# Humanoid robotic hand and forearm, right side

**Who it is for**
- A research group that studies brain-machine interfaces and builds the hand for its own experiments.
- A decoded intention has to appear at once as a gesture that a volunteer recognises as a hand's.
- About 20 a year. This is a cheap product: students build and repair it with ordinary hand tools.

**What it does**
- Makes a fist, opens, counts on its fingers and rolls at the wrist, at least 50° each way.
- Moves each of the five digits by itself, and closes round objects of different shapes without a program for each.
- Goes from open hand to fist within 1 s.
- Presses with 4 N at any fingertip for a moment.
- Holds 0.3 kg on one fingertip, or 0.5 kg in the grasp, for some seconds at a time.

**Size and mass**
- Adult proportions: at most 235 mm from wrist to longest fingertip, and a forearm at most 125 mm across.
- Stands upright on a table, at most 650 mm high, within 350 mm square.
- At most 3 kg, so that one person can carry it between rooms.
- Stays upright, loose on the table, when a fingertip is pushed with 4 N. For rougher work it bolts to a bench with M6 bolts.

**Power and control**
- Runs on the laboratory's 6 V DC supply and draws at most 90 W, for a moment.
- Takes commands from a computer over USB.
- One hand-operated stop cuts all motion, but leaves the computer's link alive.

**Use and service**
- Indoors, dry, with people close by.
- Motors and wiring stay out of sight.
- Any motor can be changed without damage to other parts.

## Design

**What the fingertip asks of the forearm**

I start at the longest finger. Its knuckle pin is 42 + 27 + 33 = 102 mm from the tip, so 4 N there is 0.41 N m at the knuckle, and 0.3 kg is 0.30 N m. A finger that looks human is 15 to 18 mm wide. A standard hobby servo is 20 mm wide and weighs about 55 g, so a motor at each joint is out: it doesn't fit, and seventeen of them would weigh 0.9 kg. The motors go into the forearm.

Rigid links could carry the motion up, but they fix the ratio between a finger's joints, and the hand must close round unknown shapes. A line over all the joints of a digit lets the freest joint move first, so the finger wraps by itself. I therefore use one servo for each digit and a sixth for the wrist. The five digit servos share seventeen hinges: three in each finger, two in the thumb, and three in the palm, where the thumb's base, the ring side and the little side swing inward.

**Two lines and a spring**

A single closing line with a return spring in the finger would make the motor fight a spring strong enough to overcome all the friction. I run two 0.8 mm braided lines from each pulley, one on the palm side of the pins and one behind them.

Closing a digit takes in an estimated 31 to 35 mm of line. Half a turn at 12 mm radius gives 37.7 mm; at 10 mm it gives only 31.4, which is too little. The usual servo of this size, with 1.08 N m at stall, would press with only 3.8 N at the weakest fingertip. I take one with a slower gearing, which gives 1.4 N m on the same 2.5 A and pulls 1.4 / 0.012 = 117 N. If friction takes 30 per cent, some 80 N remains. On a lever of about 7 mm that makes 0.56 N m, or roughly 5 N at the tip.

The two lines don't match: a fist takes in up to 11 mm more of the closing line than it needs of the opening one. A rigid loop would go slack, so an extension spring is hitched into each opening line. It pulls 1 + 0.3 × 20 = 7 N with the digit straight and still 3.7 N after giving back 11 mm. The line runs on through its bore and limits the stretch.

**Fingers that print and turn**

The joints are tongues in forks on 3 mm grooved steel pins, tight in the fork and 0.3 mm free in the tongue. Even with 117 N on the narrowest tongue, 5.7 mm long in its bore, the pressure is 117 / (3 × 5.7) = 6.8 MPa. Heels on the tongues stop each joint when straight, and chins stop it at full bend.

A link with a joint at one end and a fork or cap at the other has no good side to print on. I split each one across, print both halves on the cut face with any joint upward, and glue them over two dowels. The line channels then stand upright and need no support.

In the palm, one diagonal M8 bolt carries both the ring and the little pieces, which swing 30°. An upright M8 bolt carries the thumb's base, which swings 70°. The lines cross each hinge in the window between its two lugs. Rubber sheet, 1 mm thick, gives the palm, the fingers' first links and all five fingertips their grip. Each tip cap has a slanting flat for it, clear of the knots.

**Five servos in a forearm**

Five servos abreast at 21 mm pitch take 104 mm, the whole inside width of a 110 mm forearm with 3 mm walls, and its section is rounded. I set three in front and two behind. The pulley rings are 27 mm across, wider than the pitch, so the middle servo is turned end for end. Neighbouring shafts are then √(21² + 20.5²) = 29.3 mm apart, and the rings clear by 2.3 mm. Of each rear servo's two lines, one passes outside the front pulley and the other just under its rim, through eyes in two guide bars.

With all five stalled, the lines pull the servo bed toward the hand with 5 × 117 = 585 N. I don't leave that to glue. The bed's end butts on three rib shoulders with 3 × 14.2 = 43 mm² of contact, about 14 MPa.

**A wrist with a hole through it**

All ten lines must pass the roll joint near its axis, or rolling would move the fingers. So the driven gear is hollow, with a 12.5 mm bore, and the servo stands beside the lines. Fifteen teeth of module 1.5 leave 3.1 mm between bore and tooth root. An 11-tooth pinion gives 15/11, and the servo's 90° each way becomes 66°; I use 65°.

The lines twist over 27.5 mm, at radii of up to about 5.4 mm below and 4.3 mm above, so at 585 N they resist with at most 585 × 5.4 × 4.3 / 27.5 = 490 N mm, or 0.5 N m. Swinging a loaded hand adds less than 0.1. The drive gives 0.44 N m for good and 1.72 at stall, so I count on rolling a hand with all digits stalled only for a moment. At stall the teeth carry 1.4 / 0.00825 = 170 N over 8.3 mm of face, roughly 26 MPa at the root. They are PETG and run in silicone grease.

A plain greased hub would be cheaper, but it would rub under 585 N of thrust. A 20 × 32 × 7 ball bearing takes the thrust and the hand's tilt. Printed bores aren't true enough for it, so both seats are milled after printing.

**Twenty a year**

There are 59 different printed pieces. Moulds for them would never pay at this volume, and the group can print a spare overnight. I choose ABS for all but the two gears: it stands more heat beside a stalled servo than PLA, and acetone welds it. Loaded pieces print with the layers laid for their load, and the hand's hinge bores are drilled afterwards. The stand's plate is 4.76 mm laser-cut steel, coated.

**Power, stand and stop**

Six servos at stall draw 6 × 2.5 = 15 A, or 90 W at 6 V. A small board in the forearm gives each servo a keyed socket and its own resettable fuse, which cuts off a servo that stays stalled; these fuses aren't in the model yet. The digit servos' leads drop through slots in the bed's posts. A ribbon and a power pair run under the bed and out at the elbow into the stand, which holds a bought USB controller, the inlet, a 10 A slow fuse and a latching stop switch in the servo supply only.

A heavy base would use up the 3 kg, so I spread four legs instead. The feet stand on a 195 mm radius, and the tipping edge is 138 mm from the middle: 2.15 × 9.81 × 0.138 = 2.9 N m. A 4 N push at 586 mm is 2.3 N m.

**Putting it together**

The rear trough is glued to the elbow cap and the front trough to the rear one. Then come board, bed, servos, pulleys, tensioner plate and guide bars, then the cuff and wrist. The hand is built aside and bolted on. The lines are threaded and knotted at the fingertips, and the tip caps are glued over the knots. The forearm's lid goes on last, with four screws.

**Check against the brief**

- Wrist to fingertip 209 mm of 235, forearm 110 mm of 125, height 586 mm of 650, footprint 296 mm square of 350: met.
- Mass: estimated at 2.15 kg of 3, met; to be weighed.
- Separate digits, and wrapping round shapes: met by the layout; the grip on real objects is to be tested, and so is whether volunteers recognise the gestures.
- Roll 65° each way, for 50°: met.
- Fist: up to 168° of pulley at 300°/s is 0.56 s unloaded, against 1 s. Met; to be timed with friction.
- 4 N press: not shown yet, since the friction is a guess; to be measured. With 1.08 N m the weakest finger would miss by 0.2 N. With 1.4 N m I estimate 3.8 × 1.4 / 1.08 = 4.9 N for it, up to 5.3 N for the other fingers and 7.8 N for the thumb. Even if friction takes 40 per cent instead of 30, the weakest finger keeps 4.9 × 60 / 70 = 4.2 N. Above 43 per cent it misses, and needs a stronger servo. For good, a straight finger presses with only 1.3 N.
- 0.3 kg on a fingertip: takes about 0.4 N m of its servo, with friction's help. That is above the 0.36 N m that I count on for good, so it can last only some seconds; to be tested.
- 0.5 kg in the grasp: to be tested. A grasp that relies on bare ABS fingertips may slip, so each has a 5 × 6 mm pad of the palm's rubber.
- Loose stand under 4 N: met, 2.3 against 2.9 N m. Four 6.6 mm holes take the M6 bench bolts: met.
- 6 V, 90 W, USB, and a stop that spares the link: met.
- Motors and wiring out of sight: met. If the wrist housing tapered straight up from the cuff, only 0.8 mm of wall would be left at the end of the wrist servo's tab. It swells out over the tab instead and keeps 2.4 mm, which makes the wrist a little thicker there.
- Changing a motor: met. The five digit servos lift out under the lid. The wrist servo needs the lines untied first.
- Ordinary hand tools: missed at the wrist, where the bearing's seats need a mill. Those two pieces must be supplied ready milled, or their seats redesigned.
- People close by: not shown. The pinch between closing links has to be worked out. Releasing the stop can also set the servos moving at once, so the controller needs a wire that senses it.
- Cost: not costed; the parts have to be priced.

No joint has a brake, so the stop may also let go of whatever the hand holds. Brakes would keep hold of a trapped finger too, so I leave them out. The instructions must rule out loads that are hot, sharp or breakable, and keep people's hands from under whatever is held. Whether the group can work within that is still to be asked.

Some weaknesses stay open. The only position sensors are inside the servos, so the computer never knows a finger's true pose; if the group says that its experiments need it, the joints must get sensors. And a worn line means prising off a glued tip cap, which should be screwed on instead.

design.py (build123d, millimetres) builds the pieces and their assembly, and ends with product, the parts list, where each made piece names the folder of its shop programs. Its other words: bodies: what moves as one, the first standing still; joins: how the copies of a body hold; joints: a tree, each at 0 in the pose drawn; holds_by: the pair that keeps a setting, or hand, or load; stops: copies that meet at the end of a range; couples: gears, screws, belts and cables; springs: their two ends; cables: drawn only; order: each copy with the way it comes from, and how far; show: about six seconds of the product at work; in_place: wound, tied or threaded where it sits; yearly: how many are made in a year; spec: the ratings, loads, sizes and flows of such a product; drives: what moves each axis; tools: tool points with their payload. Part 1 of 3:

FILE: design.py
"""Tendon-driven right hand and forearm: seventeen hinges on five servos, and a geared wrist roll."""

import math
from collections import namedtuple
from functools import cache

from build123d import *


# ---- Fits of printed pieces
RUN = 0.3  # beside a tongue or lug, and on a running bore's diameter
PUSH = 0.2  # pieces that are pushed together, and the gap at a stop
LEAD, EASE = 0.4, 0.8  # lead-in chamfers of holes, and of tongues and lugs
FAR = 400  # beyond any piece

# ---- Standard parts
PIN_D, PIN_CREST_D = 3, 3.2  # ISO 8745 grooved hinge pins, whose three crests bite into one cheek of the drilled fork
DOWEL_D, DOWEL_L = 2, 6  # ISO 2338 dowels that locate the glued seams
BOLT_D, BOLT_HEAD_D, BOLT_HEAD_H, BOLT_KEY = 8, 13, 8, 6  # ISO 4762 M8
DIAGONAL_BOLT_L, WRIST_BOLT_L, THUMB_BOLT_L = 80, 60, 55  # the two hinge bolts are only snugged; the wrist bolt is drawn up to 300 N
WRIST_BORE = 8.1  # a close fit, since nothing turns on the wrist bolt
NUT_AF, LOCK_NUT_H, LOCK_COLLAR = 13, 6.8, ((6.1, 6.8), (5.2, 9.2))  # ISO 7040 M8 lock nuts in hexagon pockets
SPACER_D, SPACER_T, SLEEVE_D = 13, 1.2, 11
PILOT_D, CLEAR_D, SUNK_HEAD_D = 2.3, 3.3, 6  # holes for 2.9 and 3 mm thread-forming screws
PILOT_DEPTH = 10
BLUNT_PITCH = {2.2: 0.98, 3: 1.34}  # blunt thread-forming screws for plastics, by diameter

# ---- Digits. root: x and z on the palm's edge; fan: lean toward +x; size: across the knuckle; taper: from joint to joint;
# links: pin to pin to tip; bends and swing: ranges of its joints and of its palm piece; belly: swelling of the first link
Digit = namedtuple("Digit", "name root fan size taper links bends swing belly")
INDEX = Digit("index", (29.5, 95), 1.5, 17, 1.5, (39, 24, 31), (85, 90, 75), 0, 0.5)
MIDDLE = Digit("middle", (2.5, 98), -3.5, 18, 1, (42, 27, 33), (85, 90, 75), 0, 0.5)
RING = Digit("ring", (-28.5, 92.5), -7, 16.5, 1, (39, 27, 31), (85, 90, 75), 30, 0.5)
LITTLE = Digit("little", (-53.5, 82.5), -14, 15, 1, (35, 22, 26), (85, 90, 75), 30, 0.5)
THUMB = Digit("thumb", (48, 44), 48, 20, 2.5, (35, 34), (70, 75), 70, 2)
FINGERS = (INDEX, MIDDLE, RING, LITTLE)
DIGITS = (*FINGERS, THUMB)
FINGER_FULL = 2.5  # 2 is an ellipse, 4 nearly square
TONGUE_SHARE, CHEEK_SHARE = 0.44, 0.4  # tongue's width and cheek's radius, of the finger's size
LINE_D, CHANNEL_D, CHANNEL_COVER = 0.8, 2.2, 2.7  # tendon, its channel, and that channel's depth under the skin
CLOSE_SINK, CLOSE_RISE = 1, 1.5  # the closing channel runs deeper past the first link, and leaves the palm nearer its face
MOUTH_R, GROOVE_HALF = 1.8, 1.2  # rounding of the mouths that the closing line bends over, and the tongues' grooves
END_COLLAR = 6  # end link, from its shoulder to the cap
CAP_ROWS = ((0, 1), (0.25, 0.97), (0.5, 0.9), (0.72, 0.78), (0.88, 0.58), (0.97, 0.33), (1, 0.14))  # height, fullness
CAP_LEAN = 2  # the tip lies toward the nail
KNOT_D, KNOT_DEPTH = 3.4, 4
TIP_PAD, TIP_PAD_SINK = (5, 6), 0.8  # rubber on the fingertips, sunk so that it hardly stands out of the cap's round
PAD_SHARE = (0.46, 0.32)  # of the finger's size and of its first link
SHIELD_ROWS = ((0, 0.52, 5.5), (0.3, 0.53, 5.2), (0.6, 0.5, 4), (0.85, 0.4, 2.6), (1, 0.2, 1.4))  # along, half width, height

# ---- Palm, from the wrist bolt
PALM_HALF, PALM_FOOT, PALM_SIDE, FACING_T, CORNER_R = 11, 9, 39, 1, 0.5
WEB_Z = 90  # between index and middle finger
HEEL_CORNERS = ((-51, 25), (-31, PALM_FOOT))
LITTLE_BEND, RING_BEND = (-42, 70), (-35, 73)
DIAGONAL_AT, DIAGONAL_ANGLE = (-29, -1.5, 40.3), 40
DIAGONAL_HEAD, DIAGONAL_NUT = -20.5, 49  # along the bolt
LITTLE_SPAN, RING_SPAN, LITTLE_SHOULDER = (-16, 14), (15.6, 46), 17.7
THUMB_AT, THUMB_SPAN, THUMB_HEAD, THUMB_NUT = (29.5, -2.5, 0), (26.3, 57.4), 18, 62.5
THUMB_HEEL = (52, 29)
LUG_R, LUG_T, WINDOW = 7.3, 6, 4.7  # hinge lugs, and the window's edge beyond the bolt's axis
FACING_GAP = 3  # from the diagonal bolt's axis
CLOSE_Y, OPEN_Y, CHANNEL_BEND = -8, 5.5, 7  # tendon channels in the palm
PALM_WAYS = {  # x, z of each pair of channels
    LITTLE: ((-12, 8), (-12, 22), (-24, 36.5)),
    RING: ((-7.5, 8), (-7.5, 31), (-1, 52), (-5.5, 58.5)),
    MIDDLE: ((-3, 8), (-3, 30), (15, 73), (15, 85.5)),
    INDEX: ((1.5, 8), (1.5, 28), (17, 60), (19, 72)),
    THUMB: ((6, 8), (6, 24), (15, 40), (23, 40)),
}
SWING_WAYS = {LITTLE: ((-31.5, 43), (-45, 57)), RING: ((-11.5, 66.5), (-18.5, 75)), THUMB: ((33.5, 40), (37, 40))}
DOME_ROWS = ((0, -48, 52, 4), (34, -58, 67, 11), (68, -63, 56, 11.5), (102, -64, 44, 5))  # z, x0, x1, height
WING = ((47, 11), (57, 26), (63, 40), (59, 47))  # the back cover's wing behind the thumb
COVER_SEAM_Z, COVER_SEAT_Y, COVER_WALL, COVER_BOSS_D = 60, 16, 2.4, 10
COVER_SCREWS = {"back": ((-22, 21), (15, 21)), "knuckle": ((29, 77), (-2, 89)), "ring": ((-26, 72),), "little": ((-36, 55),)}

# ---- Forearm, from the elbow end. Rows: z, x0, x1, y0, y1
ARM_ROWS = ((-1, -30, 56, -36, 46), (40, -38, 64, -40, 50), (80, -43, 67, -42, 52), (120, -39, 62, -39, 49),
            (165, -35, 49, -33, 40), (212, -32, 37, -29, 33), (258, -33, 32, -29, 32), (303, -31, 29, -29, 30))
ARM_FULL = 2.25
WALL, LAP = 3, 4
CAP_Z, SEAM_Z, CUFF_Z, DECK_Z, ROOF_Z, WRIST_Z = 10, 114, 215, 274, 302, 320
PARTING_Y = 4  # between lid and trough
EAR, EAR_Y, EAR_SCREW_Y, EAR_BOSS_X = (42, 72, 98), -9, -2, (42, 48.3)  # the trough's ears that hold the lid
ELBOW_AT = (12, 5)  # middle of the elbow end and of the stand
CAP_FLOOR, CAP_RIM, LIP_GAP = 4, 6, (45, 142)  # the lip is open where the trough's ribs stand
LID_SCREW_Z, LID_SCREW_ANGLES, LID_LUG_W, LID_LUG_R = 17, (-118, -62), 12, 28
ELBOW_SCREWS, ELBOW_BOSS_D = (46, 32), 9
CABLE_SLOT, CABLE_Y = (42, 9), 34
FUNNEL_ROWS = ((209, -26, 32, -23, 27), (217, -26, 31, -23, 27), (231, -34, 37, -31, 35))  # inside the cuff's spigot

# ---- Standard servo, from its shaft and the underside of its tabs
CASE_X, CASE_W, CASE_Z = (-10, 30.5), 20, (-27, 10)
TAB_L, TAB_W, TAB_T, TAB_HOLES = 54, 18.5, 2.5, (48, 10)
CASE_MID = sum(CASE_X) / 2
BOSS_D, BOSS_Z = 13, 12
SPLINE_D, SPLINE_ROOT_D, SPLINE_TEETH, SPLINE_Z, SHAFT_Z = 5.9, 5.4, 25, 16, 4
LEAD_Z, GROMMET_D, GROMMET_L = -19, 4.6, 1  # where the lead leaves the case's end
LEAD_SLOT = 4.1  # lets the lead down between a tab's two screws
HORN_D, HORN_HUB, HORN_Z, HORN_T = 20, 8.4, (12.3, 17.5), 2.5
STUB_D, STUB_W = 11, 4  # the wrist servo's cross horn with its arms clipped short
ANCHOR_R, ANCHOR_PILOT_D = 7.2, 1.7
ANCHOR_SCREW = (2.2, 5)  # blunt; it ends inside the ring's floor, which sweeps over the servo's gear cover
PULLEY_R, RING_R, RING_Z, RING_GAP, GROOVE_Z = 12, 13.5, (12.3, 18.1), 56, 15.2
RING_GAP_Z, RING_EYE_Z, RING_EYE_W, RING_EYE_R = 16.8, (13.8, 15.7), 2, 1.2  # the eye under the gap, with rounded sides

# ---- Servo bed
BED_X, TAB_Y, BED_HALF, BED_T = 10, -2, 31, 3
FLOOR_Y = TAB_Y - CASE_Z[0] + 0.5
FRONT_ROW_Z, REAR_ROW_Z, FRONT_PITCH, REAR_HALF = 112, 51, 21, 17
SERVO_SEATS = {INDEX: (FRONT_PITCH, FRONT_ROW_Z, 1), MIDDLE: (0, FRONT_ROW_Z, -1), RING: (-FRONT_PITCH, FRONT_ROW_Z, 1),
               LITTLE: (-REAR_HALF, REAR_ROW_Z, 1), THUMB: (REAR_HALF, REAR_ROW_Z, 1)}  # x, z, and 1 if the shaft is toward the elbow
POST_T, LEAD_WINDOW = 7, (8, 10)
SERVO_REACH = (CASE_X[1] - CASE_X[0]) / 2 + RUN
BED_END = FRONT_ROW_Z + SERVO_REACH + POST_T
BED_SCREWS_Z, BED_RIBS = (34, 62), ((0, 9), (-24, 2.6), (24, 2.6))  # ribs: x, thickness
BED_STOP = 4  # height and length of the ribs' shoulders
REAR_BAR_Z, FRONT_BAR_Z, BAR_T, BAR_Y, BAR_SEAT_Y, BAR_POST_W = 81.5, 143, 5.6, (-21, -7), -10, 10
REAR_BAR_L, FRONT_BAR_L, EYE_D = 84, 66, 2.4
BAR_LEG_X, BAR_LEG_Y = (17, 27), 4  # the rear bar's legs stand between the two rows of posts, against twist
HIGH_Y, LOW_Y = TAB_Y - GROOVE_Z, -13.2  # the two levels of the lines
FRONT_EYES = {"middle": ((8, HIGH_Y),), "side": ((21.5, HIGH_Y), (25.5, HIGH_Y)), "rear": ((29.5, LOW_Y), (29.5, HIGH_Y))}
REAR_EYES = ((35, LOW_Y), (38.5, HIGH_Y))
LEDGE_Z, TENSIONER_Z, TENSIONER_HALF, TENSIONER_T, TENSIONER_SCREW_Z = 154, (146, 174), (31, 24), 3, 150
TENSIONER_SLOTS, TENSIONER_SLOT, TENSIONER_SLOT_Z = (-20, -14.5, -6, 6, 14.5, 20), (3.5, 7), 162
TENSIONER_BRIDGE = 1.8  # across each slot
TENSIONER_ROOT_T, TENSIONER_RAMP_Z, TENSIONER_HEEL_Z, TENSIONER_SCREW_X = 6, 158, 140, 16  # against the opening lines' lift on the comb
COMB_Z, COMB_TOP_Y, COMB_EYE_Y, COMB_PITCH = (166.5, 170), -10, -7, 10.5
# A fist takes in up to 11 more of the closing line than it needs of the opening one. A spring hitched into each opening line gathers
# that, and any creep: it pulls 7 N with the digit straight, when the line through its bore is just taut, and 3.7 N or more in a fist.
SPRING_WIRE, SPRING_D, SPRING_FREE, SPRING_FITTED, SPRING_RATE, SPRING_AHEAD = 0.45, 4, 21, 41, 0.3, 4

# ---- Wrist
MODULE, PINION_TEETH, GEAR_TEETH, SHIFT, BACKLASH, PRESSURE_ANGLE = 1.5, 11, 15, 0.1, 0.25, 25
ADDENDUM, DEDENDUM = 0.9, 1.15  # stub teeth, in modules
PINION_BEARING, SERVO_SLANT, ROLL = 176, 26, 65
PINION_Z, PINION_HEAD_D = (12.3, 20.6), 6.72  # above the servo's tabs; ISO 10642 M3
BEARING_BORE, BEARING_D, BEARING_W, BEARING_SPLIT = 20, 32, 7, (23.8, 24.3)  # 6804 ball bearing, which takes the pull of all lines
BEARING_Z, BEARING_PRESS = ROOF_Z + RUN - BEARING_W, 0.06
INNER_SHOULDER_D, OUTER_SHOULDER_D, OUTER_SHOULDER_T = 23.4, 28.4, 3
KEEPER_R, KEEPER_WASHER = 18.3, (2.7, 6, 0.5)  # two screws with ISO 7089 washers keep the outer ring
KEEPER_WAY, KEEPER_OVERRUN = (6.6, 2.8), 12  # their grooves in the collar, which end just past the roll
GEAR_Z, HUB_D, HUB_AF, HUB_BORE = (285.7, BEARING_Z - LEAD), BEARING_BORE - PUSH, 17, 12.5
BLISTER_ROWS = ((222, -8, -12, 6), (247, -17, -13, 12.7), (DECK_Z, -19.5, -12, 12.7), (DECK_Z + 7, -19.5, -12, 12.7),
                (DECK_Z + 16, -14.5, -11.4, 8.4), (ROOF_Z + 1, -10.5, -11, 5))  # z, x0, y0, y1 about the servo; upright beside its tab
LEAD_WAY = ((-15.8, 1), (-15.8, -24), (-8, -46))  # x, z about the servo: the floor of its lead's slot
SPARE_HOLE_D, SPARE_HOLE_Z, SPARE_HOLE_ANGLE, ROOF_EDGE = 2.5, 234, 170, 1
TAB_ROOM_H = 5.4  # in the housing, over the servo's tab and its screws
CUFF_SCREW_Z, CUFF_SCREW_ANGLES, CUFF_LAND = 267, (255, 357, 118), 4.2
HOUSING_TAB_W, HOUSING_TAB_T, HOUSING_TAB_Z = 12, 6, 262
COLLAR_D, COLLAR_FLAT, COLLAR_Z, COLLAR_SCREW_Z = 48, 22.5, (ROOF_Z - WRIST_Z + RUN, -10), -14
COLLAR_FOOT_D, COLLAR_FOOT_H = 52, 1.6
COLLAR_SCREW = (3, 15)  # blunt; it ends inside the hub's wall, along which the lines slide
WRIST_LUG_T, WRIST_LUG_R, CARRIER_HEEL = 6.5, 9, 5
NUT_LUG_T, NUT_SINK = 8, 4
PALM_LUGS_X = (-COLLAR_D / 2 - WRIST_LUG_T, COLLAR_D / 2 - NUT_LUG_T - WRIST_LUG_T)
SLEEVE_X = WRIST_LUG_T - COLLAR_D / 2
SEPARATOR_T, SEPARATOR_ROWS, SEPARATOR_X, SEPARATOR_SLOT, LINE_PITCH = 6, (-14.1, -10.9), 17, 2, 1.5  # closing and opening row

# ---- Distribution board
BOARD_AT, BOARD, BOARD_HOLES, BOARD_POST = (3.5, 22, 183), (42, 50, 1.6), (34, 42), 7
BOARD_HOLE_D, BOARD_PILOT_D = 2.7, 1.75
PITCH, CONTACT_D, CONTACT_HOLE = 2.54, 0.8, 1.2  # KK 254 headers and housings; their pins are 0.64 square
SOCKET_W, SOCKET_BASE, SOCKET_H, PLUG_W, PLUG_H = 5.8, 3.2, 11, 3.8, 12
SOCKETS = {"ring": (-13, -10.5), "little": (-13, 0), "wrist": (-13, 10.5), "middle": (13, 10.5), "thumb": (13, 0), "index": (13, -10.5)}
SIGNAL_AT, SIGNAL_WAYS = (0, -9), 7
TERMINAL_AT, TERMINAL, TERMINAL_PITCH, TERMINAL_ENTRY = (0, -19.5), (10.2, 9.8, 13.8), 5.08, 4
WIRE_D, RIBBON_D, POWER_D = 1.3, 1, 2.6

# ---- Stand
LEGS, FOOT_D, FOOT_H, FOOT_R = (45, 135, 225, 315), 12, 4, 195
PLATE_RIM, PLATE_T, LEG_W, LEG_BLEND = 2, 4.76, 20, 20
BENCH_HOLE_D, BENCH_HOLE_R = 6.6, 180  # M6 bolts hold it to a bench for harder pushes
ADAPTER, ADAPTER_R, ADAPTER_ROOF, ADAPTER_BEVEL = (112, 104, 48), 12, 4, 6
PLATE_SCREWS, STAND_PILOT_D, STAND_CLEAR_D = (98, 90), 2.8, 3.9
UNO, UNO_AT, UNO_SPACER = (68.6, 53.3, 1.6), (-42, 45), 5  # Arduino Uno R3
UNO_HOLES = ((14, 2.5), (15.2, 50.8), (66, 35.6), (66, 7.6))
UNO_USB, UNO_SIGNALS, UNO_HEADER_H = (-6.3, 10, 32, 44, 11), (34, 50.8), 8.5
INLET_AT, INLET_BODY, INLET_SCREWS, INLET_PITCH, INLET_DEPTH, INLET_BOSS = (27, 15), (16, 8.4), 25, 7.2, 13, 8  # XT60E-M
FUSE_AT, FUSE_D, FUSE_DEPTH = (-30, 30), 12.7, 42  # 1/2 inch panel holder for a 6.3 x 32 fuse
STOP_Z, STOP_D, STOP_DEPTH, STOP_TRAVEL, STOP_TAGS = 24, 19, 34, 3, 8
STAND_Z = FOOT_H + PLATE_T
ELBOW_Z = STAND_Z + ADAPTER[2]

# ---- Frames
STAND = Pos(*ELBOW_AT, STAND_Z)
ARM = Pos(0, 0, ELBOW_Z)
HAND = ARM * Pos(0, 0, WRIST_Z)
BED = ARM * Pos(BED_X, 0, 0)
FRONT = Plane.XZ  # x across, z up, seen from the palm side
SIDE = Plane.YZ
DIAGONAL = Pos(*DIAGONAL_AT) * Rot(0, DIAGONAL_ANGLE, 0)
THUMB_HINGE = Pos(*THUMB_AT)
CENTRE_DISTANCE = MODULE * (PINION_TEETH + GEAR_TEETH) / 2
WRIST_SERVO = Rot(0, 0, PINION_BEARING) * Pos(CENTRE_DISTANCE, 0, DECK_Z) * Rot(0, 0, SERVO_SLANT - PINION_BEARING)
PINION = WRIST_SERVO * Rot(0, 0, PINION_BEARING - 180 - SERVO_SLANT)
BOARD_PLACE = Pos(*BOARD_AT) * FRONT.location
UNO_PLACE = Pos(*UNO_AT, UNO_SPACER) * Rot(0, 0, -90)
INLET_PLACE = Pos(INLET_AT[0], ADAPTER[1] / 2, INLET_AT[1]) * Rot(-90, 0, 0)
FUSE_PLACE = Pos(FUSE_AT[0], ADAPTER[1] / 2, FUSE_AT[1]) * Rot(-90, 0, 0)
STOP_PLACE = Pos(0, -ADAPTER[1] / 2, STOP_Z) * Rot(90, 0, 0)
FLIP = Rot(180, 0, 0)
CUT, KEEP = Mode.SUBTRACT, Mode.INTERSECT


# ================================================================ Features

def spot(place, x=0, y=0, z=0):
    return (place * Pos(x, y, z)).position


def way(place, x=0, y=0, z=1):
    return spot(place, x, y, z) - spot(place)


def polar(r, angle):
    return r * math.cos(math.radians(angle)), r * math.sin(math.radians(angle))


def corners(size):
    return [(i * size[0] / 2, j * size[1] / 2) for i in (-1, 1) for j in (-1, 1)]


def facing(point, direction):
    """A place whose z points out of the work."""
    return Plane(origin=point, z_dir=direction).location


def block(x, y, z, mode=Mode.ADD, at=Location()):
    with Locations(at * Pos(sum(x) / 2, sum(y) / 2, sum(z) / 2)):
        Box(abs(x[1] - x[0]), abs(y[1] - y[0]), abs(z[1] - z[0]), mode=mode)


def disc(d, z, mode=Mode.ADD, at=Location()):
    with Locations(at * Pos(0, 0, sum(z) / 2)):
        Cylinder(d / 2, abs(z[1] - z[0]), mode=mode)


def pull(sketch, plane, span, mode=Mode.ADD, at=Location()):
    """Extrudes a sketch between two distances from a plane."""
    place = at * plane.location * Pos(0, 0, min(span))
    extrude(sketch.moved(place), amount=max(span) - min(span), dir=way(place), mode=mode)


def outline(points, mode=Mode.ADD):
    """A polygon, whichever way round its corners are listed."""
    points = list(points)
    area = sum(a[0] * b[1] - a[1] * b[0] for a, b in zip(points, points[1:] + points[:1]))
    Polygon(*(points if area > 0 else points[::-1]), align=None, mode=mode)


def prism(plane, points, span, mode=Mode.ADD, at=Location()):
    with BuildSketch() as sketch:
        outline(points)
    pull(sketch.sketch, plane, span, mode, at)


def hexagon(af, span, mode=Mode.ADD, plane=Plane.XY):
    prism(plane, [polar(af / math.sqrt(3), 60 * k) for k in range(6)], span, mode)


def turned(points, mode=Mode.ADD, places=(Location(),), arc=360):
    """Revolves a profile of (radius, z) about z, at each place."""
    with BuildSketch(Plane.XZ) as profile:
        outline(points)
    body = revolve(profile.sketch, Axis.Z, arc, mode=Mode.PRIVATE)
    with Locations(*places):
        add(body, mode=mode)


def holes(places, d, depth, lead=LEAD, both=False):
    """Holes with a lead-in at the mouth, or at both ends."""
    r = d / 2
    far = [(r, lead - depth), (r + lead, -depth)] if both else [(r, -depth)]
    turned([(0, 0), (r + lead, 0), (r, -lead), *far, (0, -depth)], CUT, places)


def countersinks(places, depth, d=CLEAR_D, head=SUNK_HEAD_D):
    r = head / 2 + PUSH
    turned([(0, head), (r, head), (r, PUSH), (d / 2, (d - head) / 2), (d / 2, -depth), (0, -depth)], CUT, places)


def oval(z, x0, x1, y0, y1, full):
    """Four quarter curves; full is 2 for an ellipse, and more toward a square."""
    handle, middle = (8 * 2 ** (-1 / full) - 4) / 3, Vector((x0 + x1) / 2, (y0 + y1) / 2, z)
    across, deep = Vector((x1 - x0) / 2, 0), Vector(0, (y1 - y0) / 2)
    spokes = [across, deep, -across, -deep, across]
    return Wire([Edge.make_bezier(middle + a, middle + a + b * handle, middle + b + a * handle, middle + b) for a, b in zip(spokes, spokes[1:])])


def body(rows, full, ruled=False):
    """A smooth solid along z through rows of z, x0, x1, y0, y1."""
    return Solid.make_loft([oval(*row, full) for row in rows], ruled)


def bent(points, radius):
    """A run of straights and bends through corner points: (corner's number, point, direction) at each change."""
    points = [Vector(p) for p in points]
    legs = [b - a for a, b in zip(points, points[1:])]
    wanted = [0, *(radius * math.tan(math.radians(a.get_angle(b)) / 2) for a, b in zip(legs, legs[1:])), 0]
    share = [min(1, leg.length / max(a + b, 1e-9)) for leg, a, b in zip(legs, wanted, wanted[1:])]
    run = [(0, points[0], legs[0].normalized())]
    for k in range(1, len(points)):
        pair = legs[k - 1:k + 1]
        back = wanted[k] * min(share[k - 1:k + 1])
        for sign, leg in zip((-1, 1), pair):
            point = points[k] + leg.normalized() * back * sign
            if (point - run[-1][1]).length > 0.01:
                run.append((k, point, leg.normalized()))
    return run


def channel(points):
    run = bent(points, CHANNEL_BEND)
    path = Wire([Edge.make_line(a, b) if u.get_angle(v) < 0.01 else Edge.make_tangent_arc(a, u, b)
                 for (_, a, u), (_, b, v) in zip(run, run[1:])])
    with BuildSketch(Plane(origin=run[0][1], z_dir=run[0][2])) as mouth:
        Circle(CHANNEL_D / 2)
    sweep(mouth.sketch, path, mode=CUT)


def lip_centre(mouth, out):
    """The centre of the rounding on the palm side of a mouth at y, z that opens toward out (1 or -1)."""
    return mouth[0] - CHANNEL_D / 2 - MOUTH_R + 0.05, mouth[1] - out * MOUTH_R


def round_lip(mouth, out, at=Location()):
    (y, z), face = lip_centre(mouth, out), mouth[1] + out * PUSH
    with BuildSketch() as waste:
        outline([(mouth[0], face), (mouth[0], z), (y, z), (y, face)])
        with Locations((y, z)):
            Circle(MOUTH_R, mode=CUT)
    pull(waste.sketch, SIDE, (-GROOVE_HALF, GROOVE_HALF), CUT, at)


# ================================================================ Digits
# A link's origin is the pin at its root; z runs to the tip, x along the pin, and -y is the palm side.

def girth(digit, joint):
    return digit.size - digit.taper * joint


def shoulder(digit, joint):
    return girth(digit, joint) / 2 + RUN


def line_offset(digit, joint):
    """From a joint's pin to the opening channel."""
    return girth(digit, joint) / 2 - CHANNEL_COVER


def line_point(digit, link, side, z):
    """The middle of a link's closing (-1) or opening (1) channel, which follows the taper."""
    along = min(link + z / digit.links[link], len(digit.links) - 1)
    return 0, side * line_offset(digit, along) + (CLOSE_SINK * min(along, 1) if side < 0 else 0), z


def tongue_half(digit):
    return round(digit.size * TONGUE_SHARE * 2) / 4


def tongue_r(digit, joint):
    return line_offset(digit, joint) + RUN


def hub_r(digit, joint):
    return line_offset(digit, joint) - LINE_D / 2 - PUSH


def mouths(digit, joint):
    """y and z, from a joint's pin, of the closing channel's mouths before and after it."""
    floor, top = tongue_r(digit, joint) + PUSH, shoulder(digit, joint)
    if joint == 0:
        return (max(-line_offset(digit, 0) - CLOSE_RISE, CLOSE_Y), -top), (line_point(digit, 0, -1, floor + MOUTH_R)[1], floor)
    before = line_point(digit, joint - 1, -1, digit.links[joint - 1] - floor - MOUTH_R)
    return (before[1], -floor), (line_point(digit, joint, -1, top + MOUTH_R)[1], top)


def seam(digit, link):
    """Where a link's two prints are glued together."""
    if link == len(digit.links) - 1:
        return math.ceil(girth(digit, link) / 2 + END_COLLAR)
    return math.ceil(digit.links[link] / 2) + link


def dowel_places(digit, link):
    return [Pos(side * digit.size / 4, 0, seam(digit, link)) for side in (-1, 1)]


def pin_mouth(z, half):
    return facing((half, 0, z), (1, 0, 0))


def pad_size(digit):
    return round(digit.size * PAD_SHARE[0]), round(digit.links[0] * PAD_SHARE[1])


def root_place(digit):
    return Pos(digit.root[0], 0, digit.root[1]) * Rot(0, digit.fan, 0)


def link_place(digit, link):
    return root_place(digit) * Pos(0, 0, shoulder(digit, 0) + sum(digit.links[:link]))


def fork(digit, joint, z, out):
    """Two rounded cheeks about the pin at z, open toward out (1 or -1)."""
    size = girth(digit, joint)
    r, flank = size * CHEEK_SHARE, size / 2
    touch = polar(r, math.degrees(math.acos(r / math.hypot(flank, flank))) - 45)
    foot = (3 * flank - 2 * touch[0], -3 * flank - 2 * touch[1])
    with BuildSketch() as waste:
        half = [touch, foot, (size, foot[1]), (size, size)]
        outline([(y, out * h) for y, h in half + [(-y, h) for y, h in half[::-1]]])
        Circle(r, mode=CUT)
    pull(waste.sketch, SIDE, (-size, size), CUT, Pos(0, 0, z))
    gap = tongue_half(digit) + RUN
    slot = [(gap, -tongue_r(digit, joint) - PUSH), (gap, r - LEAD), (gap + 2 * LEAD, r + LEAD)]
    prism(FRONT, [(x, z + out * h) for x, h in slot + [(-x, h) for x, h in slot[::-1]]], (-size, size), CUT)
    holes([pin_mouth(z, flank + 1)], PIN_D, size + 2, lead=1 + RUN, both=True)


def chin(digit, joint):
    """The two ends of the flat on a tongue's palm side that meets the fork's floor at full bend."""
    y, z = polar(tongue_r(digit, joint), 270 - digit.bends[joint])
    top = shoulder(digit, joint)
    return (y, z), (y - (top - z) * math.tan(math.radians(90 - digit.bends[joint])), top)


def tongue(digit, joint):
    """A link's root: a tongue whose heel and chin are the joint's stops, and shoulders that clear the cheeks."""
    size, half, r, top = girth(digit, joint), tongue_half(digit), tongue_r(digit, joint), shoulder(digit, joint)
    clear = size * CHEEK_SHARE + RUN
    with BuildSketch() as beside:
        Circle(clear)
        outline([(size, -size), (size, clear / 2), (0, clear / 2), (0, clear), (-size, 2 * top - clear + PUSH), (-size, -size)])
    for side in (-1, 1):
        pull(beside.sketch, SIDE, (side * half, side * size), CUT)
    with BuildSketch() as nose:
        outline([(size, -size), (size, -r), (0, -r), *chin(digit, joint), (-size, top), (-size, -size)])
        Circle(r, mode=CUT)
    pull(nose.sketch, SIDE, (-half, half), CUT)
    roof, hub, floor = line_offset(digit, joint) + GROOVE_HALF, hub_r(digit, joint), mouths(digit, joint)[1][0] + GROOVE_HALF
    with BuildSketch() as groove:
        outline([(roof, -size), (roof, 0), (-hub, 0), (floor, top), (-size, top), (-size, -size)])
        Circle(hub, mode=CUT)
    pull(groove.sketch, SIDE, (-GROOVE_HALF, GROOVE_HALF), CUT)
    holes([pin_mouth(0, half)], PIN_D + RUN, 2 * half, both=True)


@cache
def whole_link(digit, link):
    size, length, last = girth(digit, link), digit.links[link], link == len(digit.links) - 1
    if last:
        rows = [(-size / 2, size), (seam(digit, link), size)]
    else:
        belly = digit.belly if link == 0 else 0
        rows = [(-size / 2, size - belly), (length / 2, size - digit.taper / 2 + belly), (length + size / 2, size - digit.taper - belly)]
    with BuildPart() as part:
        add(body([(z, -s / 2, s / 2, -s / 2, s / 2) for z, s in rows], FINGER_FULL))
        if link == 0:
            fork(digit, 0, 0, -1)
        else:
            tongue(digit, link)
        if not last:
            fork(digit, link + 1, length, 1)
        if link == 0 and digit in FINGERS:  # flats for the pad and for the shield
            wide, long = (s / 2 + 0.5 for s in pad_size(digit))
            block((-wide, wide), (-shoulder(digit, 0), shoulder(digit, 0)), (length / 2 - long, length / 2 + long))
        entry = mouths(digit, link)[1]
        for side, start in ((-1, entry[1]), (1, 0)):
            channel([line_point(digit, link, side, z) for z in (start - LEAD, length)])
        round_lip(entry, -1)
        if not last:
            round_lip(mouths(digit, link + 1)[0], 1, Pos(0, 0, length))
    return part.part


def link_half(digit, link, upper=False):
    """One print of a link: it stands on the glued face, with its fork or tongue upward."""
    with BuildPart() as part:
        add(whole_link(digit, link))
        if link < len(digit.links) - 1:
            split(bisect_by=Plane.XY.offset(seam(digit, link)), keep=Keep.TOP if upper else Keep.BOTTOM)
        holes([p * FLIP if upper else p for p in dowel_places(digit, link)], DOWEL_D + PUSH, DOWEL_L / 2 + PUSH, RUN)
    return part.part


def tip_flat(digit):
    """The slanting flat for the rubber on a tip cap's palm side, clear of the knot; z points out of it."""
    link = len(digit.links) - 1
    half, foot = girth(digit, link) / 2, seam(digit, link)
    low, high = (Vector(0, CAP_LEAN * (1 - f) - half * f, foot + (digit.links[link] - foot) * t) for t, f in (CAP_ROWS[2], CAP_ROWS[4]))
    out = Vector(1, 0, 0).cross(high - low).normalized()
    return Plane(origin=(low + high) * 0.5 - out * TIP_PAD_SINK, x_dir=(1, 0, 0), z_dir=out).location


def tip_cap(digit):
    link = len(digit.links) - 1
    half, foot = girth(digit, link) / 2, seam(digit, link)
    rows = [(foot + (digit.links[link] - foot) * t, -half * f, half * f, CAP_LEAN * (1 - f) - half * f, CAP_LEAN * (1 - f) + half * f) for t, f in CAP_ROWS]
    knot = line_offset(digit, link) - (KNOT_D - CHANNEL_D) / 2
    with BuildPart() as part:
        add(body(rows, FINGER_FULL))
        turned([(0, 0), (KNOT_D / 2, 0), (KNOT_D / 2, KNOT_DEPTH), (0, KNOT_DEPTH + KNOT_D / 2)], CUT, [Pos(0, y, foot) for y in (-knot, knot)])
        block((-LINE_D, LINE_D), (-knot, knot), (foot, foot + 2 * LINE_D), CUT)
        block((-half, half), (-2 * half, 2 * half), (0, half), CUT, tip_flat(digit))
        holes([p * FLIP for p in dowel_places(digit, link)], DOWEL_D + PUSH, DOWEL_L / 2 + PUSH, RUN)
    return part.part


def finger_shield(digit):
    """The cover on the back of a first link, which hides the knuckle."""
    start, end = 1 - shoulder(digit, 0), digit.links[0] - shoulder(digit, 1)
    with BuildPart() as part:
        add(body([(start + (end - start) * t, -w * digit.size, w * digit.size, 1 - h, h) for t, w, h in SHIELD_ROWS], FINGER_FULL))
        split(bisect_by=FRONT, keep=Keep.BOTTOM)
    return part.part


def finger_pad(digit):
    with BuildPart() as part:
        with BuildSketch():
            RectangleRounded(*pad_size(digit), 1)
        extrude(amount=FACING_T)
    return part.part


def make_index_knuckle_fork():
    return link_half(INDEX, 0)


def make_index_first_fork():
    return link_half(INDEX, 0, upper=True)


def make_index_second_tongue():
    return link_half(INDEX, 1)


def make_index_second_fork():
    return link_half(INDEX, 1, upper=True)


def make_index_end_link():
    return link_half(INDEX, 2)


def make_index_tip():
    return tip_cap(INDEX)


def make_index_shield():
    return finger_shield(INDEX)


def make_middle_knuckle_fork():
    return link_half(MIDDLE, 0)


def make_middle_first_fork():
    return link_half(MIDDLE, 0, upper=True)


def make_middle_second_tongue():
    return link_half(MIDDLE, 1)


def make_middle_second_fork():
    return link_half(MIDDLE, 1, upper=True)


def make_middle_end_link():
    return link_half(MIDDLE, 2)


def make_middle_tip():
    return tip_cap(MIDDLE)


def make_middle_shield():
    return finger_shield(MIDDLE)


def make_ring_knuckle_fork():
    return link_half(RING, 0)


def make_ring_first_fork():
    return link_half(RING, 0, upper=True)


def make_ring_second_tongue():
    return link_half(RING, 1)


def make_ring_second_fork():
    return link_half(RING, 1, upper=True)


def make_ring_end_link():
    return link_half(RING, 2)


def make_ring_tip():
    return tip_cap(RING)


def make_ring_shield():
    return finger_shield(RING)


def make_little_knuckle_fork():
    return link_half(LITTLE, 0)


def make_little_first_fork():
    return link_half(LITTLE, 0, upper=True)


def make_little_second_tongue():
    return link_half(LITTLE, 1)


def make_little_second_fork():
    return link_half(LITTLE, 1, upper=True)


def make_little_end_link():
    return link_half(LITTLE, 2)


def make_little_tip():
    return tip_cap(LITTLE)


def make_little_shield():
    return finger_shield(LITTLE)


def make_thumb_knuckle_fork():
    return link_half(THUMB, 0)


def make_thumb_first_fork():
    return link_half(THUMB, 0, upper=True)


def make_thumb_end_link():
    return link_half(THUMB, 1)


def make_thumb_tip():
    return tip_cap(THUMB)


def make_finger_pad():
    return finger_pad(INDEX)


def make_little_pad():
    return finger_pad(LITTLE)


def make_fingertip_pad():
    with BuildPart() as part:
        with BuildSketch():
            RectangleRounded(*TIP_PAD, 1)
        extrude(amount=FACING_T)
    return part.part


# ================================================================ Palm
# The origin lies where the wrist bolt crosses the roll axis.

SLOT_WALL = -LUG_R - PUSH
SLOT_SPAN = (LITTLE_SPAN[0] - RUN, RING_SPAN[1] + RUN)
NOTCH_SPAN = (THUMB_SPAN[0] - RUN, THUMB_SPAN[1] + SPACER_T + 2 * PUSH)
THICKNESS = (-PALM_HALF, PALM_HALF)
THUMB_CROSSING = THUMB_HINGE * Pos(0, 0, SWING_WAYS[THUMB][0][1]) * Rot(0, 90, 0)


def diagonal(along, out):
    """x and z of a point along the diagonal bolt, and out from it toward the little finger."""
    point = spot(DIAGONAL, -out, 0, along)
    return point.X, point.Z


def at_root(digit, across):
    point = spot(root_place(digit), across)
    return point.X, point.Z


def knuckle_edge():
    """The palm's upper edge, from the index finger's side to the ring finger's piece."""
    index, middle_right, middle_left = at_root(INDEX, -10), at_root(MIDDLE, 11.5), at_root(MIDDLE, -9.5)
    x, z = diagonal(SLOT_SPAN[1], 0)
    corner = (middle_left[0], z + (x - middle_left[0]) * math.tan(math.radians(DIAGONAL_ANGLE)))
    return [(PALM_SIDE, at_root(INDEX, 9.5)[1]), index, (index[0], WEB_Z), (middle_right[0], WEB_Z), middle_right, middle_left, corner]


def heel_edge():
    return [diagonal(SLOT_SPAN[0], LITTLE_SHOULDER), *HEEL_CORNERS, (PALM_SIDE, PALM_FOOT)]


def palm_outline():
    wall = THUMB_AT[0] + SLOT_WALL
    notch = [(PALM_SIDE, NOTCH_SPAN[0]), (wall, NOTCH_SPAN[0]), (wall, NOTCH_SPAN[1]), (PALM_SIDE, NOTCH_SPAN[1])]
    return [*notch, *knuckle_edge(), diagonal(SLOT_SPAN[1], SLOT_WALL), diagonal(SLOT_SPAN[0], SLOT_WALL), *heel_edge()]


def little_outline(edge):
    return [diagonal(LITTLE_SPAN[0], edge), diagonal(LITTLE_SPAN[1], edge), diagonal(LITTLE_SPAN[1], LUG_R), LITTLE_BEND,
            at_root(LITTLE, 7.5), at_root(LITTLE, -7), diagonal(LITTLE_SPAN[0], LITTLE_SHOULDER)]


def ring_outline(edge):
    top, corner = at_root(RING, 10), diagonal(RING_SPAN[1], LUG_R - RUN)
    return [diagonal(RING_SPAN[0], edge), diagonal(RING_SPAN[1], edge), corner, (top[0] + 1, corner[1]), top,
            at_root(RING, -8.5), RING_BEND, diagonal(RING_SPAN[0], LUG_R)]


def thumb_outline(edge):
    x = THUMB_AT[0] + edge
    top = (THUMB.root[1] - THUMB_SPAN[1]) / math.sin(math.radians(THUMB.fan))
    return [(x, THUMB_SPAN[0]), (PALM_SIDE + 1, THUMB_SPAN[0]), THUMB_HEEL, at_root(THUMB, 10), at_root(THUMB, top), (x, THUMB_SPAN[1])]


def channel_ways(digit, side):
    """Corner points of a closing (-1) or opening (1) channel: in the palm, and in the piece that swings, if there is one."""
    y, root, offset = CLOSE_Y if side < 0 else OPEN_Y, root_place(digit), mouths(digit, 0)[0][0] if side < 0 else line_offset(digit, 0)
    ways = [[Vector(x, y, z) for x, z in table[digit]] for table in (PALM_WAYS, SWING_WAYS) if digit in table]
    ways[-1] += [spot(root, 0, offset, -4), spot(root, 0, offset, 0.5)]
    return ways


def swing_mouths(digit):
    """y and z, from its bolt, of the closing channel's mouths before and after a palm hinge."""
    y = CLOSE_Y - (THUMB_AT if digit == THUMB else DIAGONAL_AT)[1]
    return (y, SLOT_WALL), (y, WINDOW)


def knuckle(digit):
    """The tongue that a digit's first fork turns on, grooved for both lines."""
    r, back, half, hub = tongue_r(digit, 0), digit.size / 2, tongue_half(digit), hub_r(digit, 0) - 0.6
    foot = -shoulder(digit, 0)
    with BuildPart() as part:
        with BuildSketch(SIDE):
            Circle(back)
            outline([(0, 0), (back, 0), (back, r), (0, r)], KEEP)
            Circle(r)
            outline([(back, foot), (back, 0), *((y, -z) for y, z in chin(digit, 0))])
            Rectangle(2 * PALM_HALF, FAR, mode=KEEP)
        extrude(amount=half, both=True)
        for side in (-1, 1):
            prism(FRONT, [(side * (half - EASE), r), (side * half, r), (side * half, r - EASE)], (-back, back), CUT)
        with BuildSketch(SIDE):
            Rectangle(3 * back, 3 * back)
            Circle(hub_r(digit, 0), mode=CUT)
            outline([(-hub, 0), (hub, 0), (hub, foot), (-hub, foot)], CUT)
        extrude(amount=GROOVE_HALF, both=True, mode=CUT)
        holes([pin_mouth(0, half)], PIN_D + RUN, 2 * half, both=True)
    return part.part.moved(link_place(digit, 0))


def cover_screw_places(name, y=COVER_SEAT_Y):
    return [facing((x, y, z), (0, 1, 0)) for x, z in COVER_SCREWS[name]]


def nut_slot(place, z, turn):
    """A pocket for a lock nut, open to the back of the palm."""
    with BuildSketch() as pocket:
        hexagon = RegularPolygon((NUT_AF + RUN) / 2, 6, major_radius=False, rotation=turn)
        half, mouth = hexagon.bounding_box().max.X, PALM_HALF - spot(place).Y
        outline([(half, 0), (half, mouth - LEAD), (half + LEAD, mouth), (-half - LEAD, mouth), (-half, mouth - LEAD), (-half, 0)])
    pull(pocket.sketch, Plane.XY, (z, z + LOCK_NUT_H + RUN), CUT, place)
    collar = [(r + PUSH, z + h + RUN) for r, h in LOCK_COLLAR]
    prism(FRONT, collar + [(-x, h) for x, h in collar[::-1]], (-mouth, collar[0][0]), CUT, place)


def make_palm():
    with BuildPart() as part:
        with BuildSketch(mode=Mode.PRIVATE) as plan:
            outline(palm_outline())
            fillet(plan.vertices().sort_by(Axis.X)[0], CORNER_R)
        pull(plan.sketch, FRONT, THICKNESS)
        with BuildSketch(mode=Mode.PRIVATE) as lug:
            outline([(-PALM_HALF, PALM_FOOT), (-PALM_HALF, -WRIST_LUG_R), (PALM_HALF, -WRIST_LUG_R), (PALM_HALF, PALM_FOOT)])
            fillet(lug.vertices().group_by(Axis.Y)[0], WRIST_LUG_R)
        for x in PALM_LUGS_X:
            pull(lug.sketch, SIDE, (x, x + WRIST_LUG_T))
        holes([facing((x, 0, 0), (-1, 0, 0)) for x in PALM_LUGS_X], WRIST_BORE, WRIST_LUG_T, both=True)
        for place, head, length, far, nut, turn in ((DIAGONAL, DIAGONAL_HEAD, DIAGONAL_BOLT_L, SLOT_SPAN[1], DIAGONAL_NUT, 30),
                                                    (THUMB_HINGE, THUMB_HEAD, THUMB_BOLT_L, NOTCH_SPAN[1], THUMB_NUT, 0)):
            r, sunk = BOLT_HEAD_D / 2 + RUN, (head - 10, head)
            disc(2 * r, sunk, CUT, place)
            prism(Plane.XY, [(0, 0), polar(r + PUSH, 45), (0.4 * r, r + PUSH), (-0.4 * r, r + PUSH), polar(r + PUSH, 135)], sunk, CUT, place)  # a roof that prints
            for mouth in (head, far):
                holes([place * Pos(0, 0, mouth) * FLIP], BOLT_D + RUN, head + length + 0.8 - mouth)
            nut_slot(place, nut, turn)
        for digit in DIGITS:
            for side in (-1, 1):
                channel(channel_ways(digit, side)[0])
        round_lip(swing_mouths(THUMB)[0], 1, THUMB_CROSSING)
        for digit in (INDEX, MIDDLE):
            round_lip(mouths(digit, 0)[0], 1, link_place(digit, 0))
            add(knuckle(digit))
        holes(cover_screw_places("back", PALM_HALF) + cover_screw_places("knuckle", PALM_HALF), PILOT_D, PILOT_DEPTH)
    return part.part


def swinging_piece(digit, points, hinge, out, span, back):
    """A piece on two lugs, lying toward out (1 or -1) along its hinge's x. The lugs' heels and chins are its stops."""
    front, rear = -PALM_HALF - spot(hinge).Y, back - spot(hinge).Y
    touch = polar(LUG_R, 180 + digit.swing)
    edge = touch[0] + (touch[1] - front) * math.tan(math.radians(digit.swing))
    waste = [(edge, front), touch, (0, 0), (-LUG_R, 0), (-LUG_R, rear - LUG_R - 1), (1, rear), (-2 * LUG_R, rear), (-2 * LUG_R, front)]
    with BuildPart() as part:
        prism(FRONT, points, (-back, PALM_HALF))
        with BuildSketch(mode=Mode.PRIVATE) as rounding:
            outline([(out * x, y) for x, y in waste])
            Circle(LUG_R, mode=CUT)
        pull(rounding.sketch, Plane.XY, (span[0] - 1, span[1] + 1), CUT, hinge)
        for z, inward in zip(span, (EASE, -EASE)):
            prism(FRONT, [(-out * LUG_R, z + inward), (-out * LUG_R, z), (out * (EASE - LUG_R), z)], (-rear, -front), CUT, hinge)
        block((out * WINDOW, -out * 2 * LUG_R), (front - 1, rear + 1), (span[0] + LUG_T, span[1] - LUG_T), CUT, hinge)
        holes([hinge * Pos(0, 0, z) for z in (span[0] + LUG_T, span[1])], BOLT_D + RUN, LUG_T, both=True)
        for side in (-1, 1):
            channel(channel_ways(digit, side)[1])
        if digit == THUMB:
            round_lip(swing_mouths(THUMB)[1], -1, THUMB_CROSSING)
        round_lip(mouths(digit, 0)[0], 1, link_place(digit, 0))
        add(knuckle(digit))
        if digit.name in COVER_SCREWS:
            holes(cover_screw_places(digit.name, PALM_HALF), PILOT_D, PILOT_DEPTH)
    return part.part


def make_ring_palm():
    return swinging_piece(RING, ring_outline(-LUG_R - 1), DIAGONAL, -1, RING_SPAN, PALM_HALF)


def make_little_palm():
    return swinging_piece(LITTLE, little_outline(-LUG_R - 1), DIAGONAL, -1, LITTLE_SPAN, PALM_HALF)


def make_thumb_base():
    return swinging_piece(THUMB, thumb_outline(-LUG_R - 1), THUMB_HINGE, 1, THUMB_SPAN, THUMB.size / 2)


def dome(inset=0):
    return body([(z, x0 + inset, x1 - inset, PALM_HALF - h - 1 - inset, PALM_HALF + h - inset) for z, x0, x1, h in DOME_ROWS], 2)


def dome_cover(name, points, hollow=False):
    """A part of the dome over the back of the hand; a hollow one stands on its rim and its screw bosses."""
    span = (-PALM_HALF, -3 * PALM_HALF)
    with BuildSketch() as plan:
        outline(points)
        inner = offset(amount=-COVER_WALL, kind=Kind.INTERSECTION, mode=Mode.PRIVATE) if hollow else None
        fillet(plan.vertices(), 1.4)
    with BuildPart() as part:
        add(dome())
        pull(plan.sketch, FRONT, span, KEEP)
        if hollow:
            with BuildPart(mode=CUT):
                add(dome(COVER_WALL))
                pull(inner, FRONT, span, KEEP)
                for place in cover_screw_places(name):
                    disc(COVER_BOSS_D, THICKNESS, CUT, place)
        countersinks(cover_screw_places(name), PALM_HALF)
    return part.part


def cover_seam(z):
    """Where the seam between the two large covers meets the diagonal hinge."""
    return diagonal((z - DIAGONAL_AT[2]) / math.cos(math.radians(DIAGONAL_ANGLE)), 0)


def make_back_cover():
    return dome_cover("back", [*heel_edge(), *WING, (PALM_SIDE, COVER_SEAM_Z), cover_seam(COVER_SEAM_Z), diagonal(SLOT_SPAN[0], 0)], hollow=True)


def make_knuckle_cover():
    z = COVER_SEAM_Z + 2 * RUN
    return dome_cover("knuckle", [(PALM_SIDE, z), *knuckle_edge(), diagonal(SLOT_SPAN[1], 0), cover_seam(z)], hollow=True)


def make_ring_cover():
    return dome_cover("ring", ring_outline(1))


def make_little_cover():
    return dome_cover("little", little_outline(1))


def rubber_facing(points):
    with BuildPart() as part:
        with BuildSketch() as plan:
            outline(points)
            fillet(plan.vertices(), CORNER_R)
        extrude(amount=FACING_T)
    return part.part


def make_palm_facing():
    return rubber_facing(palm_outline())


def make_ring_facing():
    return rubber_facing(ring_outline(FACING_GAP))


def make_little_facing():
    return rubber_facing(little_outline(FACING_GAP))


def make_thumb_facing():
    return rubber_facing(thumb_outline(WINDOW))


def make_bolt_spacer():
    with BuildPart() as part:
        disc(SPACER_D, (0, SPACER_T))
        holes([Pos(0, 0, SPACER_T)], BOLT_D + RUN, SPACER_T, RUN)
    return part.part


def make_wrist_sleeve():
    """Fills the wrist bolt between the two pairs of lugs, so that the bolt clamps all four; the lines run over it."""
    with BuildPart() as part:
        disc(SLEEVE_D, (0, PALM_LUGS_X[1] - SLEEVE_X))
        chamfer(part.edges().filter_by(GeomType.CIRCLE), RUN)
        disc(BOLT_D + RUN, (0, FAR), CUT)
    return part.part


# ================================================================ Wrist

def gear_outline(teeth, shift):
    """Involute teeth with fully rounded roots, one of them on +x."""
    pitch, angle = MODULE * teeth / 2, math.radians(PRESSURE_ANGLE)
    base, root, tip = pitch * math.cos(angle), pitch + MODULE * (shift - DEDENDUM), pitch + MODULE * (shift + ADDENDUM)
    thick = MODULE * (math.pi / 2 + 2 * shift * math.tan(angle)) - BACKLASH / 2

    def half(r):
        pressure = math.acos(min(base / r, 1))
        return math.degrees(thick / (2 * pitch) + math.tan(angle) - angle - math.tan(pressure) + pressure)

    radii = [base + (tip - base) * (k / 4) ** 1.5 for k in range(5)]
    with BuildSketch() as sketch:
        with BuildLine():
            for k in range(teeth):
                middle, step = 360 * k / teeth, 360 / teeth
                for side in (-1, 1):
                    Spline([polar(r, middle + side * half(r)) for r in radii])
                CenterArc((0, 0), tip, middle - half(tip), 2 * half(tip))
                ThreePointArc(polar(base, middle + half(base)), polar(root, middle + step / 2), polar(base, middle + step - half(base)))
        make_face()
    return sketch.sketch


def hub_outline(grow):
    with BuildSketch() as sketch:
        Circle(HUB_D / 2 + grow)
        Rectangle(HUB_AF + 2 * grow, 2 * HUB_D, mode=KEEP)
    return sketch.sketch


def collar_screw_places(radius=COLLAR_FLAT):
    return [facing((0, side * radius, COLLAR_SCREW_Z), (0, side, 0)) for side in (-1, 1)]


def keeper_places(z=ROOF_Z):
    return [Pos(side * KEEPER_R, 0, z) for side in (-1, 1)]


def make_wrist_gear():
    """Teeth, a shoulder and a seat for the bearing's inner ring, and a hub with two flats."""
    low, high = (z - WRIST_Z for z in GEAR_Z)
    seat, r = BEARING_Z - WRIST_Z, (BEARING_BORE + BEARING_PRESS) / 2
    with BuildPart() as part:
        pull(hub_outline(0), Plane.XY, COLLAR_Z)
        chamfer(part.edges().group_by(Axis.Z)[-1], LEAD)
        turned([(0, high), (INNER_SHOULDER_D / 2, high), (INNER_SHOULDER_D / 2, seat), (r, seat), (r, COLLAR_Z[0] - LEAD), (HUB_D / 2, COLLAR_Z[0]), (0, COLLAR_Z[0])])
        pull(gear_outline(GEAR_TEETH, -SHIFT), Plane.XY, (low, high), at=Rot(0, 0, PINION_BEARING - 180 / GEAR_TEETH))
        disc(HUB_BORE, (low, COLLAR_Z[1]), CUT)
        fillet([edge for end in (0, -1) for edge in part.faces().sort_by(Axis.Z)[end].inner_wires()[0].edges()], 1)
        holes(collar_screw_places(HUB_D / 2), PILOT_D, HUB_D / 3, PUSH)
    return part.part


def cross_outline(grow):
    with BuildSketch() as sketch:
        for turn in (0, 90):
            Rectangle(HORN_D, STUB_W + grow, rotation=turn)
        Circle((STUB_D + grow) / 2, mode=KEEP)
        Circle((HORN_HUB + grow) / 2)
    return sketch.sketch


def make_wrist_pinion():
    with BuildPart() as part:
        pull(gear_outline(PINION_TEETH, SHIFT), Plane.XY, PINION_Z)
        pull(cross_outline(PUSH), Plane.XY, (0, HORN_Z[1]), CUT)
        chamfer(part.faces().sort_by(Axis.Z)[0].inner_wires()[0].edges(), RUN)
        countersinks([Pos(0, 0, PINION_Z[1])], PINION_Z[1], head=PINION_HEAD_D)
    return part.part

def make_hand_carrier():
    """The collar on the gear's hub, which stands on the bearing's inner ring. The palm is seated on the tops of its lugs and clamped to their sides."""
    outer, lugs = COLLAR_D / 2, ((-1, WRIST_LUG_T), (1, NUT_LUG_T))
    (low, high), foot, land, heel = COLLAR_Z, COLLAR_FOOT_D / 2, INNER_SHOULDER_D / 2, PALM_HALF + CARRIER_HEEL
    clear, reach, roof, half = low + 2 * RUN, KEEPER_R + KEEPER_WAY[0] / 2, low + KEEPER_WAY[1], ROLL + KEEPER_OVERRUN
    lug = [(-PALM_HALF, low), (-PALM_HALF, PALM_FOOT), (PALM_HALF, PALM_FOOT), (heel, PALM_FOOT - 1), (heel, high + 1 + CARRIER_HEEL), (PALM_HALF, high + 1), (PALM_HALF, low)]
    with BuildPart() as part:
        turned([(0, low), (foot, low), (foot, low + COLLAR_FOOT_H), (outer, low + COLLAR_FOOT_H + foot - outer), (outer, high), (0, high)])
        block((-FAR, FAR), (-COLLAR_FLAT, COLLAR_FLAT), COLLAR_Z, KEEP)
        for side, thick in lugs:
            prism(SIDE, lug, (side * outer, side * (outer - thick)))
            for x, inward in ((side * outer, -side), (side * (outer - thick), side)):
                prism(FRONT, [(x, PALM_FOOT), (x + inward * EASE, PALM_FOOT), (x, PALM_FOOT - EASE)], (-heel, heel), CUT)
        pull(hub_outline(PUSH / 2), Plane.XY, COLLAR_Z, CUT)
        chamfer(part.faces().sort_by(Axis.Z)[0].inner_wires()[0].edges(), RUN)
        turned([(land, low), (land, clear), (BEARING_D / 2 + 2 * RUN, clear), (BEARING_D / 2 + 2 * RUN, low)], CUT)  # over the outer ring
        heads = [(land, low), (land, clear), (land + roof - clear, roof), (reach, roof), (reach, low)]
        turned(heads, CUT, [Rot(0, 0, middle - half) for middle in (0, 180)], 2 * half)  # over its two screws
        for side, thick in lugs:
            holes([facing((side * outer, 0, 0), (side, 0, 0))], WRIST_BORE, thick, both=True)
        hexagon(NUT_AF + RUN, (outer - NUT_SINK, outer), CUT, SIDE)
        holes(collar_screw_places(), PILOT_D, COLLAR_FLAT, RUN)  # the screws cut into collar and hub alike, as cross pins
    return part.part


def tab_holes(z=0):
    return [Pos(CASE_MID + x, y, z) for x, y in corners(TAB_HOLES)]


def grommet_way(servo):
    """The groove that a servo's grommet goes down."""
    half = GROMMET_D / 2 + RUN
    block((CASE_X[0] - GROMMET_L - RUN, 0), (-half, half), (LEAD_Z - half, 1), CUT, servo)


def make_tendon_separator():
    """Lies on the wrist servo's tab, and holds the closing and the opening lines in two rows under the gear's bore."""
    end, inner, beside = CASE_MID + TAB_L / 2 + 1, CASE_X[1] + RUN, -CASE_W / 2 - RUN
    start, edge = SEPARATOR_X - 9, SEPARATOR_ROWS[0] - 6
    with BuildPart() as part:
        prism(Plane.XY, [(start, 8.5), (end - 1, 8.5), (end, 7), (end, beside), (inner + 1, edge), (start, edge)], (0, SEPARATOR_T))
        with BuildSketch():
            with Locations(*[(SEPARATOR_X, y) for y in SEPARATOR_ROWS]):
                SlotCenterToCenter(4 * LINE_PITCH, SEPARATOR_SLOT)
        extrude(amount=SEPARATOR_T, mode=CUT)
        fillet([e for face in part.faces().filter_by(Plane.XY) for wire in face.inner_wires() for e in wire.edges()], CORNER_R)
        block((start, inner), (beside, FAR), (0, SEPARATOR_T), CUT)
        holes(tab_holes(SEPARATOR_T)[2:], CLEAR_D, SEPARATOR_T, RUN)
    return part.part


# ================================================================ Forearm
# The origin lies on the roll axis, in the elbow cap's outer face.

@cache
def forearm(inset=0):
    return body([(z, x0 + inset, x1 - inset, y0 + inset, y1 - inset) for z, x0, x1, y0, y1 in ARM_ROWS], ARM_FULL)


def between(z0, z1, mode=KEEP):
    block((-FAR, FAR), (-FAR, FAR), (z0, z1), mode)


def arm_slice(inset, z0, z1):
    with BuildPart() as part:
        add(forearm(inset))
        between(z0, z1)
    return part.part


@cache
def skin_seat(origin, angle, square=False):
    """The seat of a countersunk screw just under the skin, in line with the origin or square to the skin."""
    out = Vector(*polar(1, angle))
    point, normal = max(forearm().find_intersection_points(Axis(origin, out)), key=lambda hit: out.dot(hit[0]))
    if square:
        out = normal * math.copysign(1, normal.dot(out))
    return facing(point - out * LEAD, out)


def cuff_screw_places():
    return [skin_seat((0, 0, CUFF_SCREW_Z), angle) for angle in CUFF_SCREW_ANGLES]


def cuff_lands():
    """Frames on the flats inside the cuff that the housing's tabs lie on; x points outward."""
    return [Rot(0, 0, angle) * Pos(math.hypot(spot(seat).X, spot(seat).Y) - CUFF_LAND, 0) for seat, angle in zip(cuff_screw_places(), CUFF_SCREW_ANGLES)]


def lid_screw_places():
    return [skin_seat((*ELBOW_AT, LID_SCREW_Z), angle, square=True) for angle in LID_SCREW_ANGLES]


def ear_screw_places():
    return [skin_seat((ELBOW_AT[0], EAR_SCREW_Y, EAR[1]), angle) for angle in (0, 180)]


def bed_screw_places(y=FLOOR_Y):
    return [facing((0, y, z), (0, -1, 0)) for z in BED_SCREWS_Z]


def board_screw_places(z=0):
    return [BOARD_PLACE * Pos(x, y, z) for x, y in corners(BOARD_HOLES)]


def blister(rows):
    """The swelling over the wrist servo's end."""
    with BuildPart() as part:
        for z, x0, y0, y1 in rows:
            with BuildSketch(Plane(WRIST_SERVO * Pos(0, 0, z - DECK_Z))):
                with Locations((0, (y0 + y1) / 2)):
                    RectangleRounded(-2 * x0, y1 - y0, 4)
        loft(ruled=True)
    return part.part
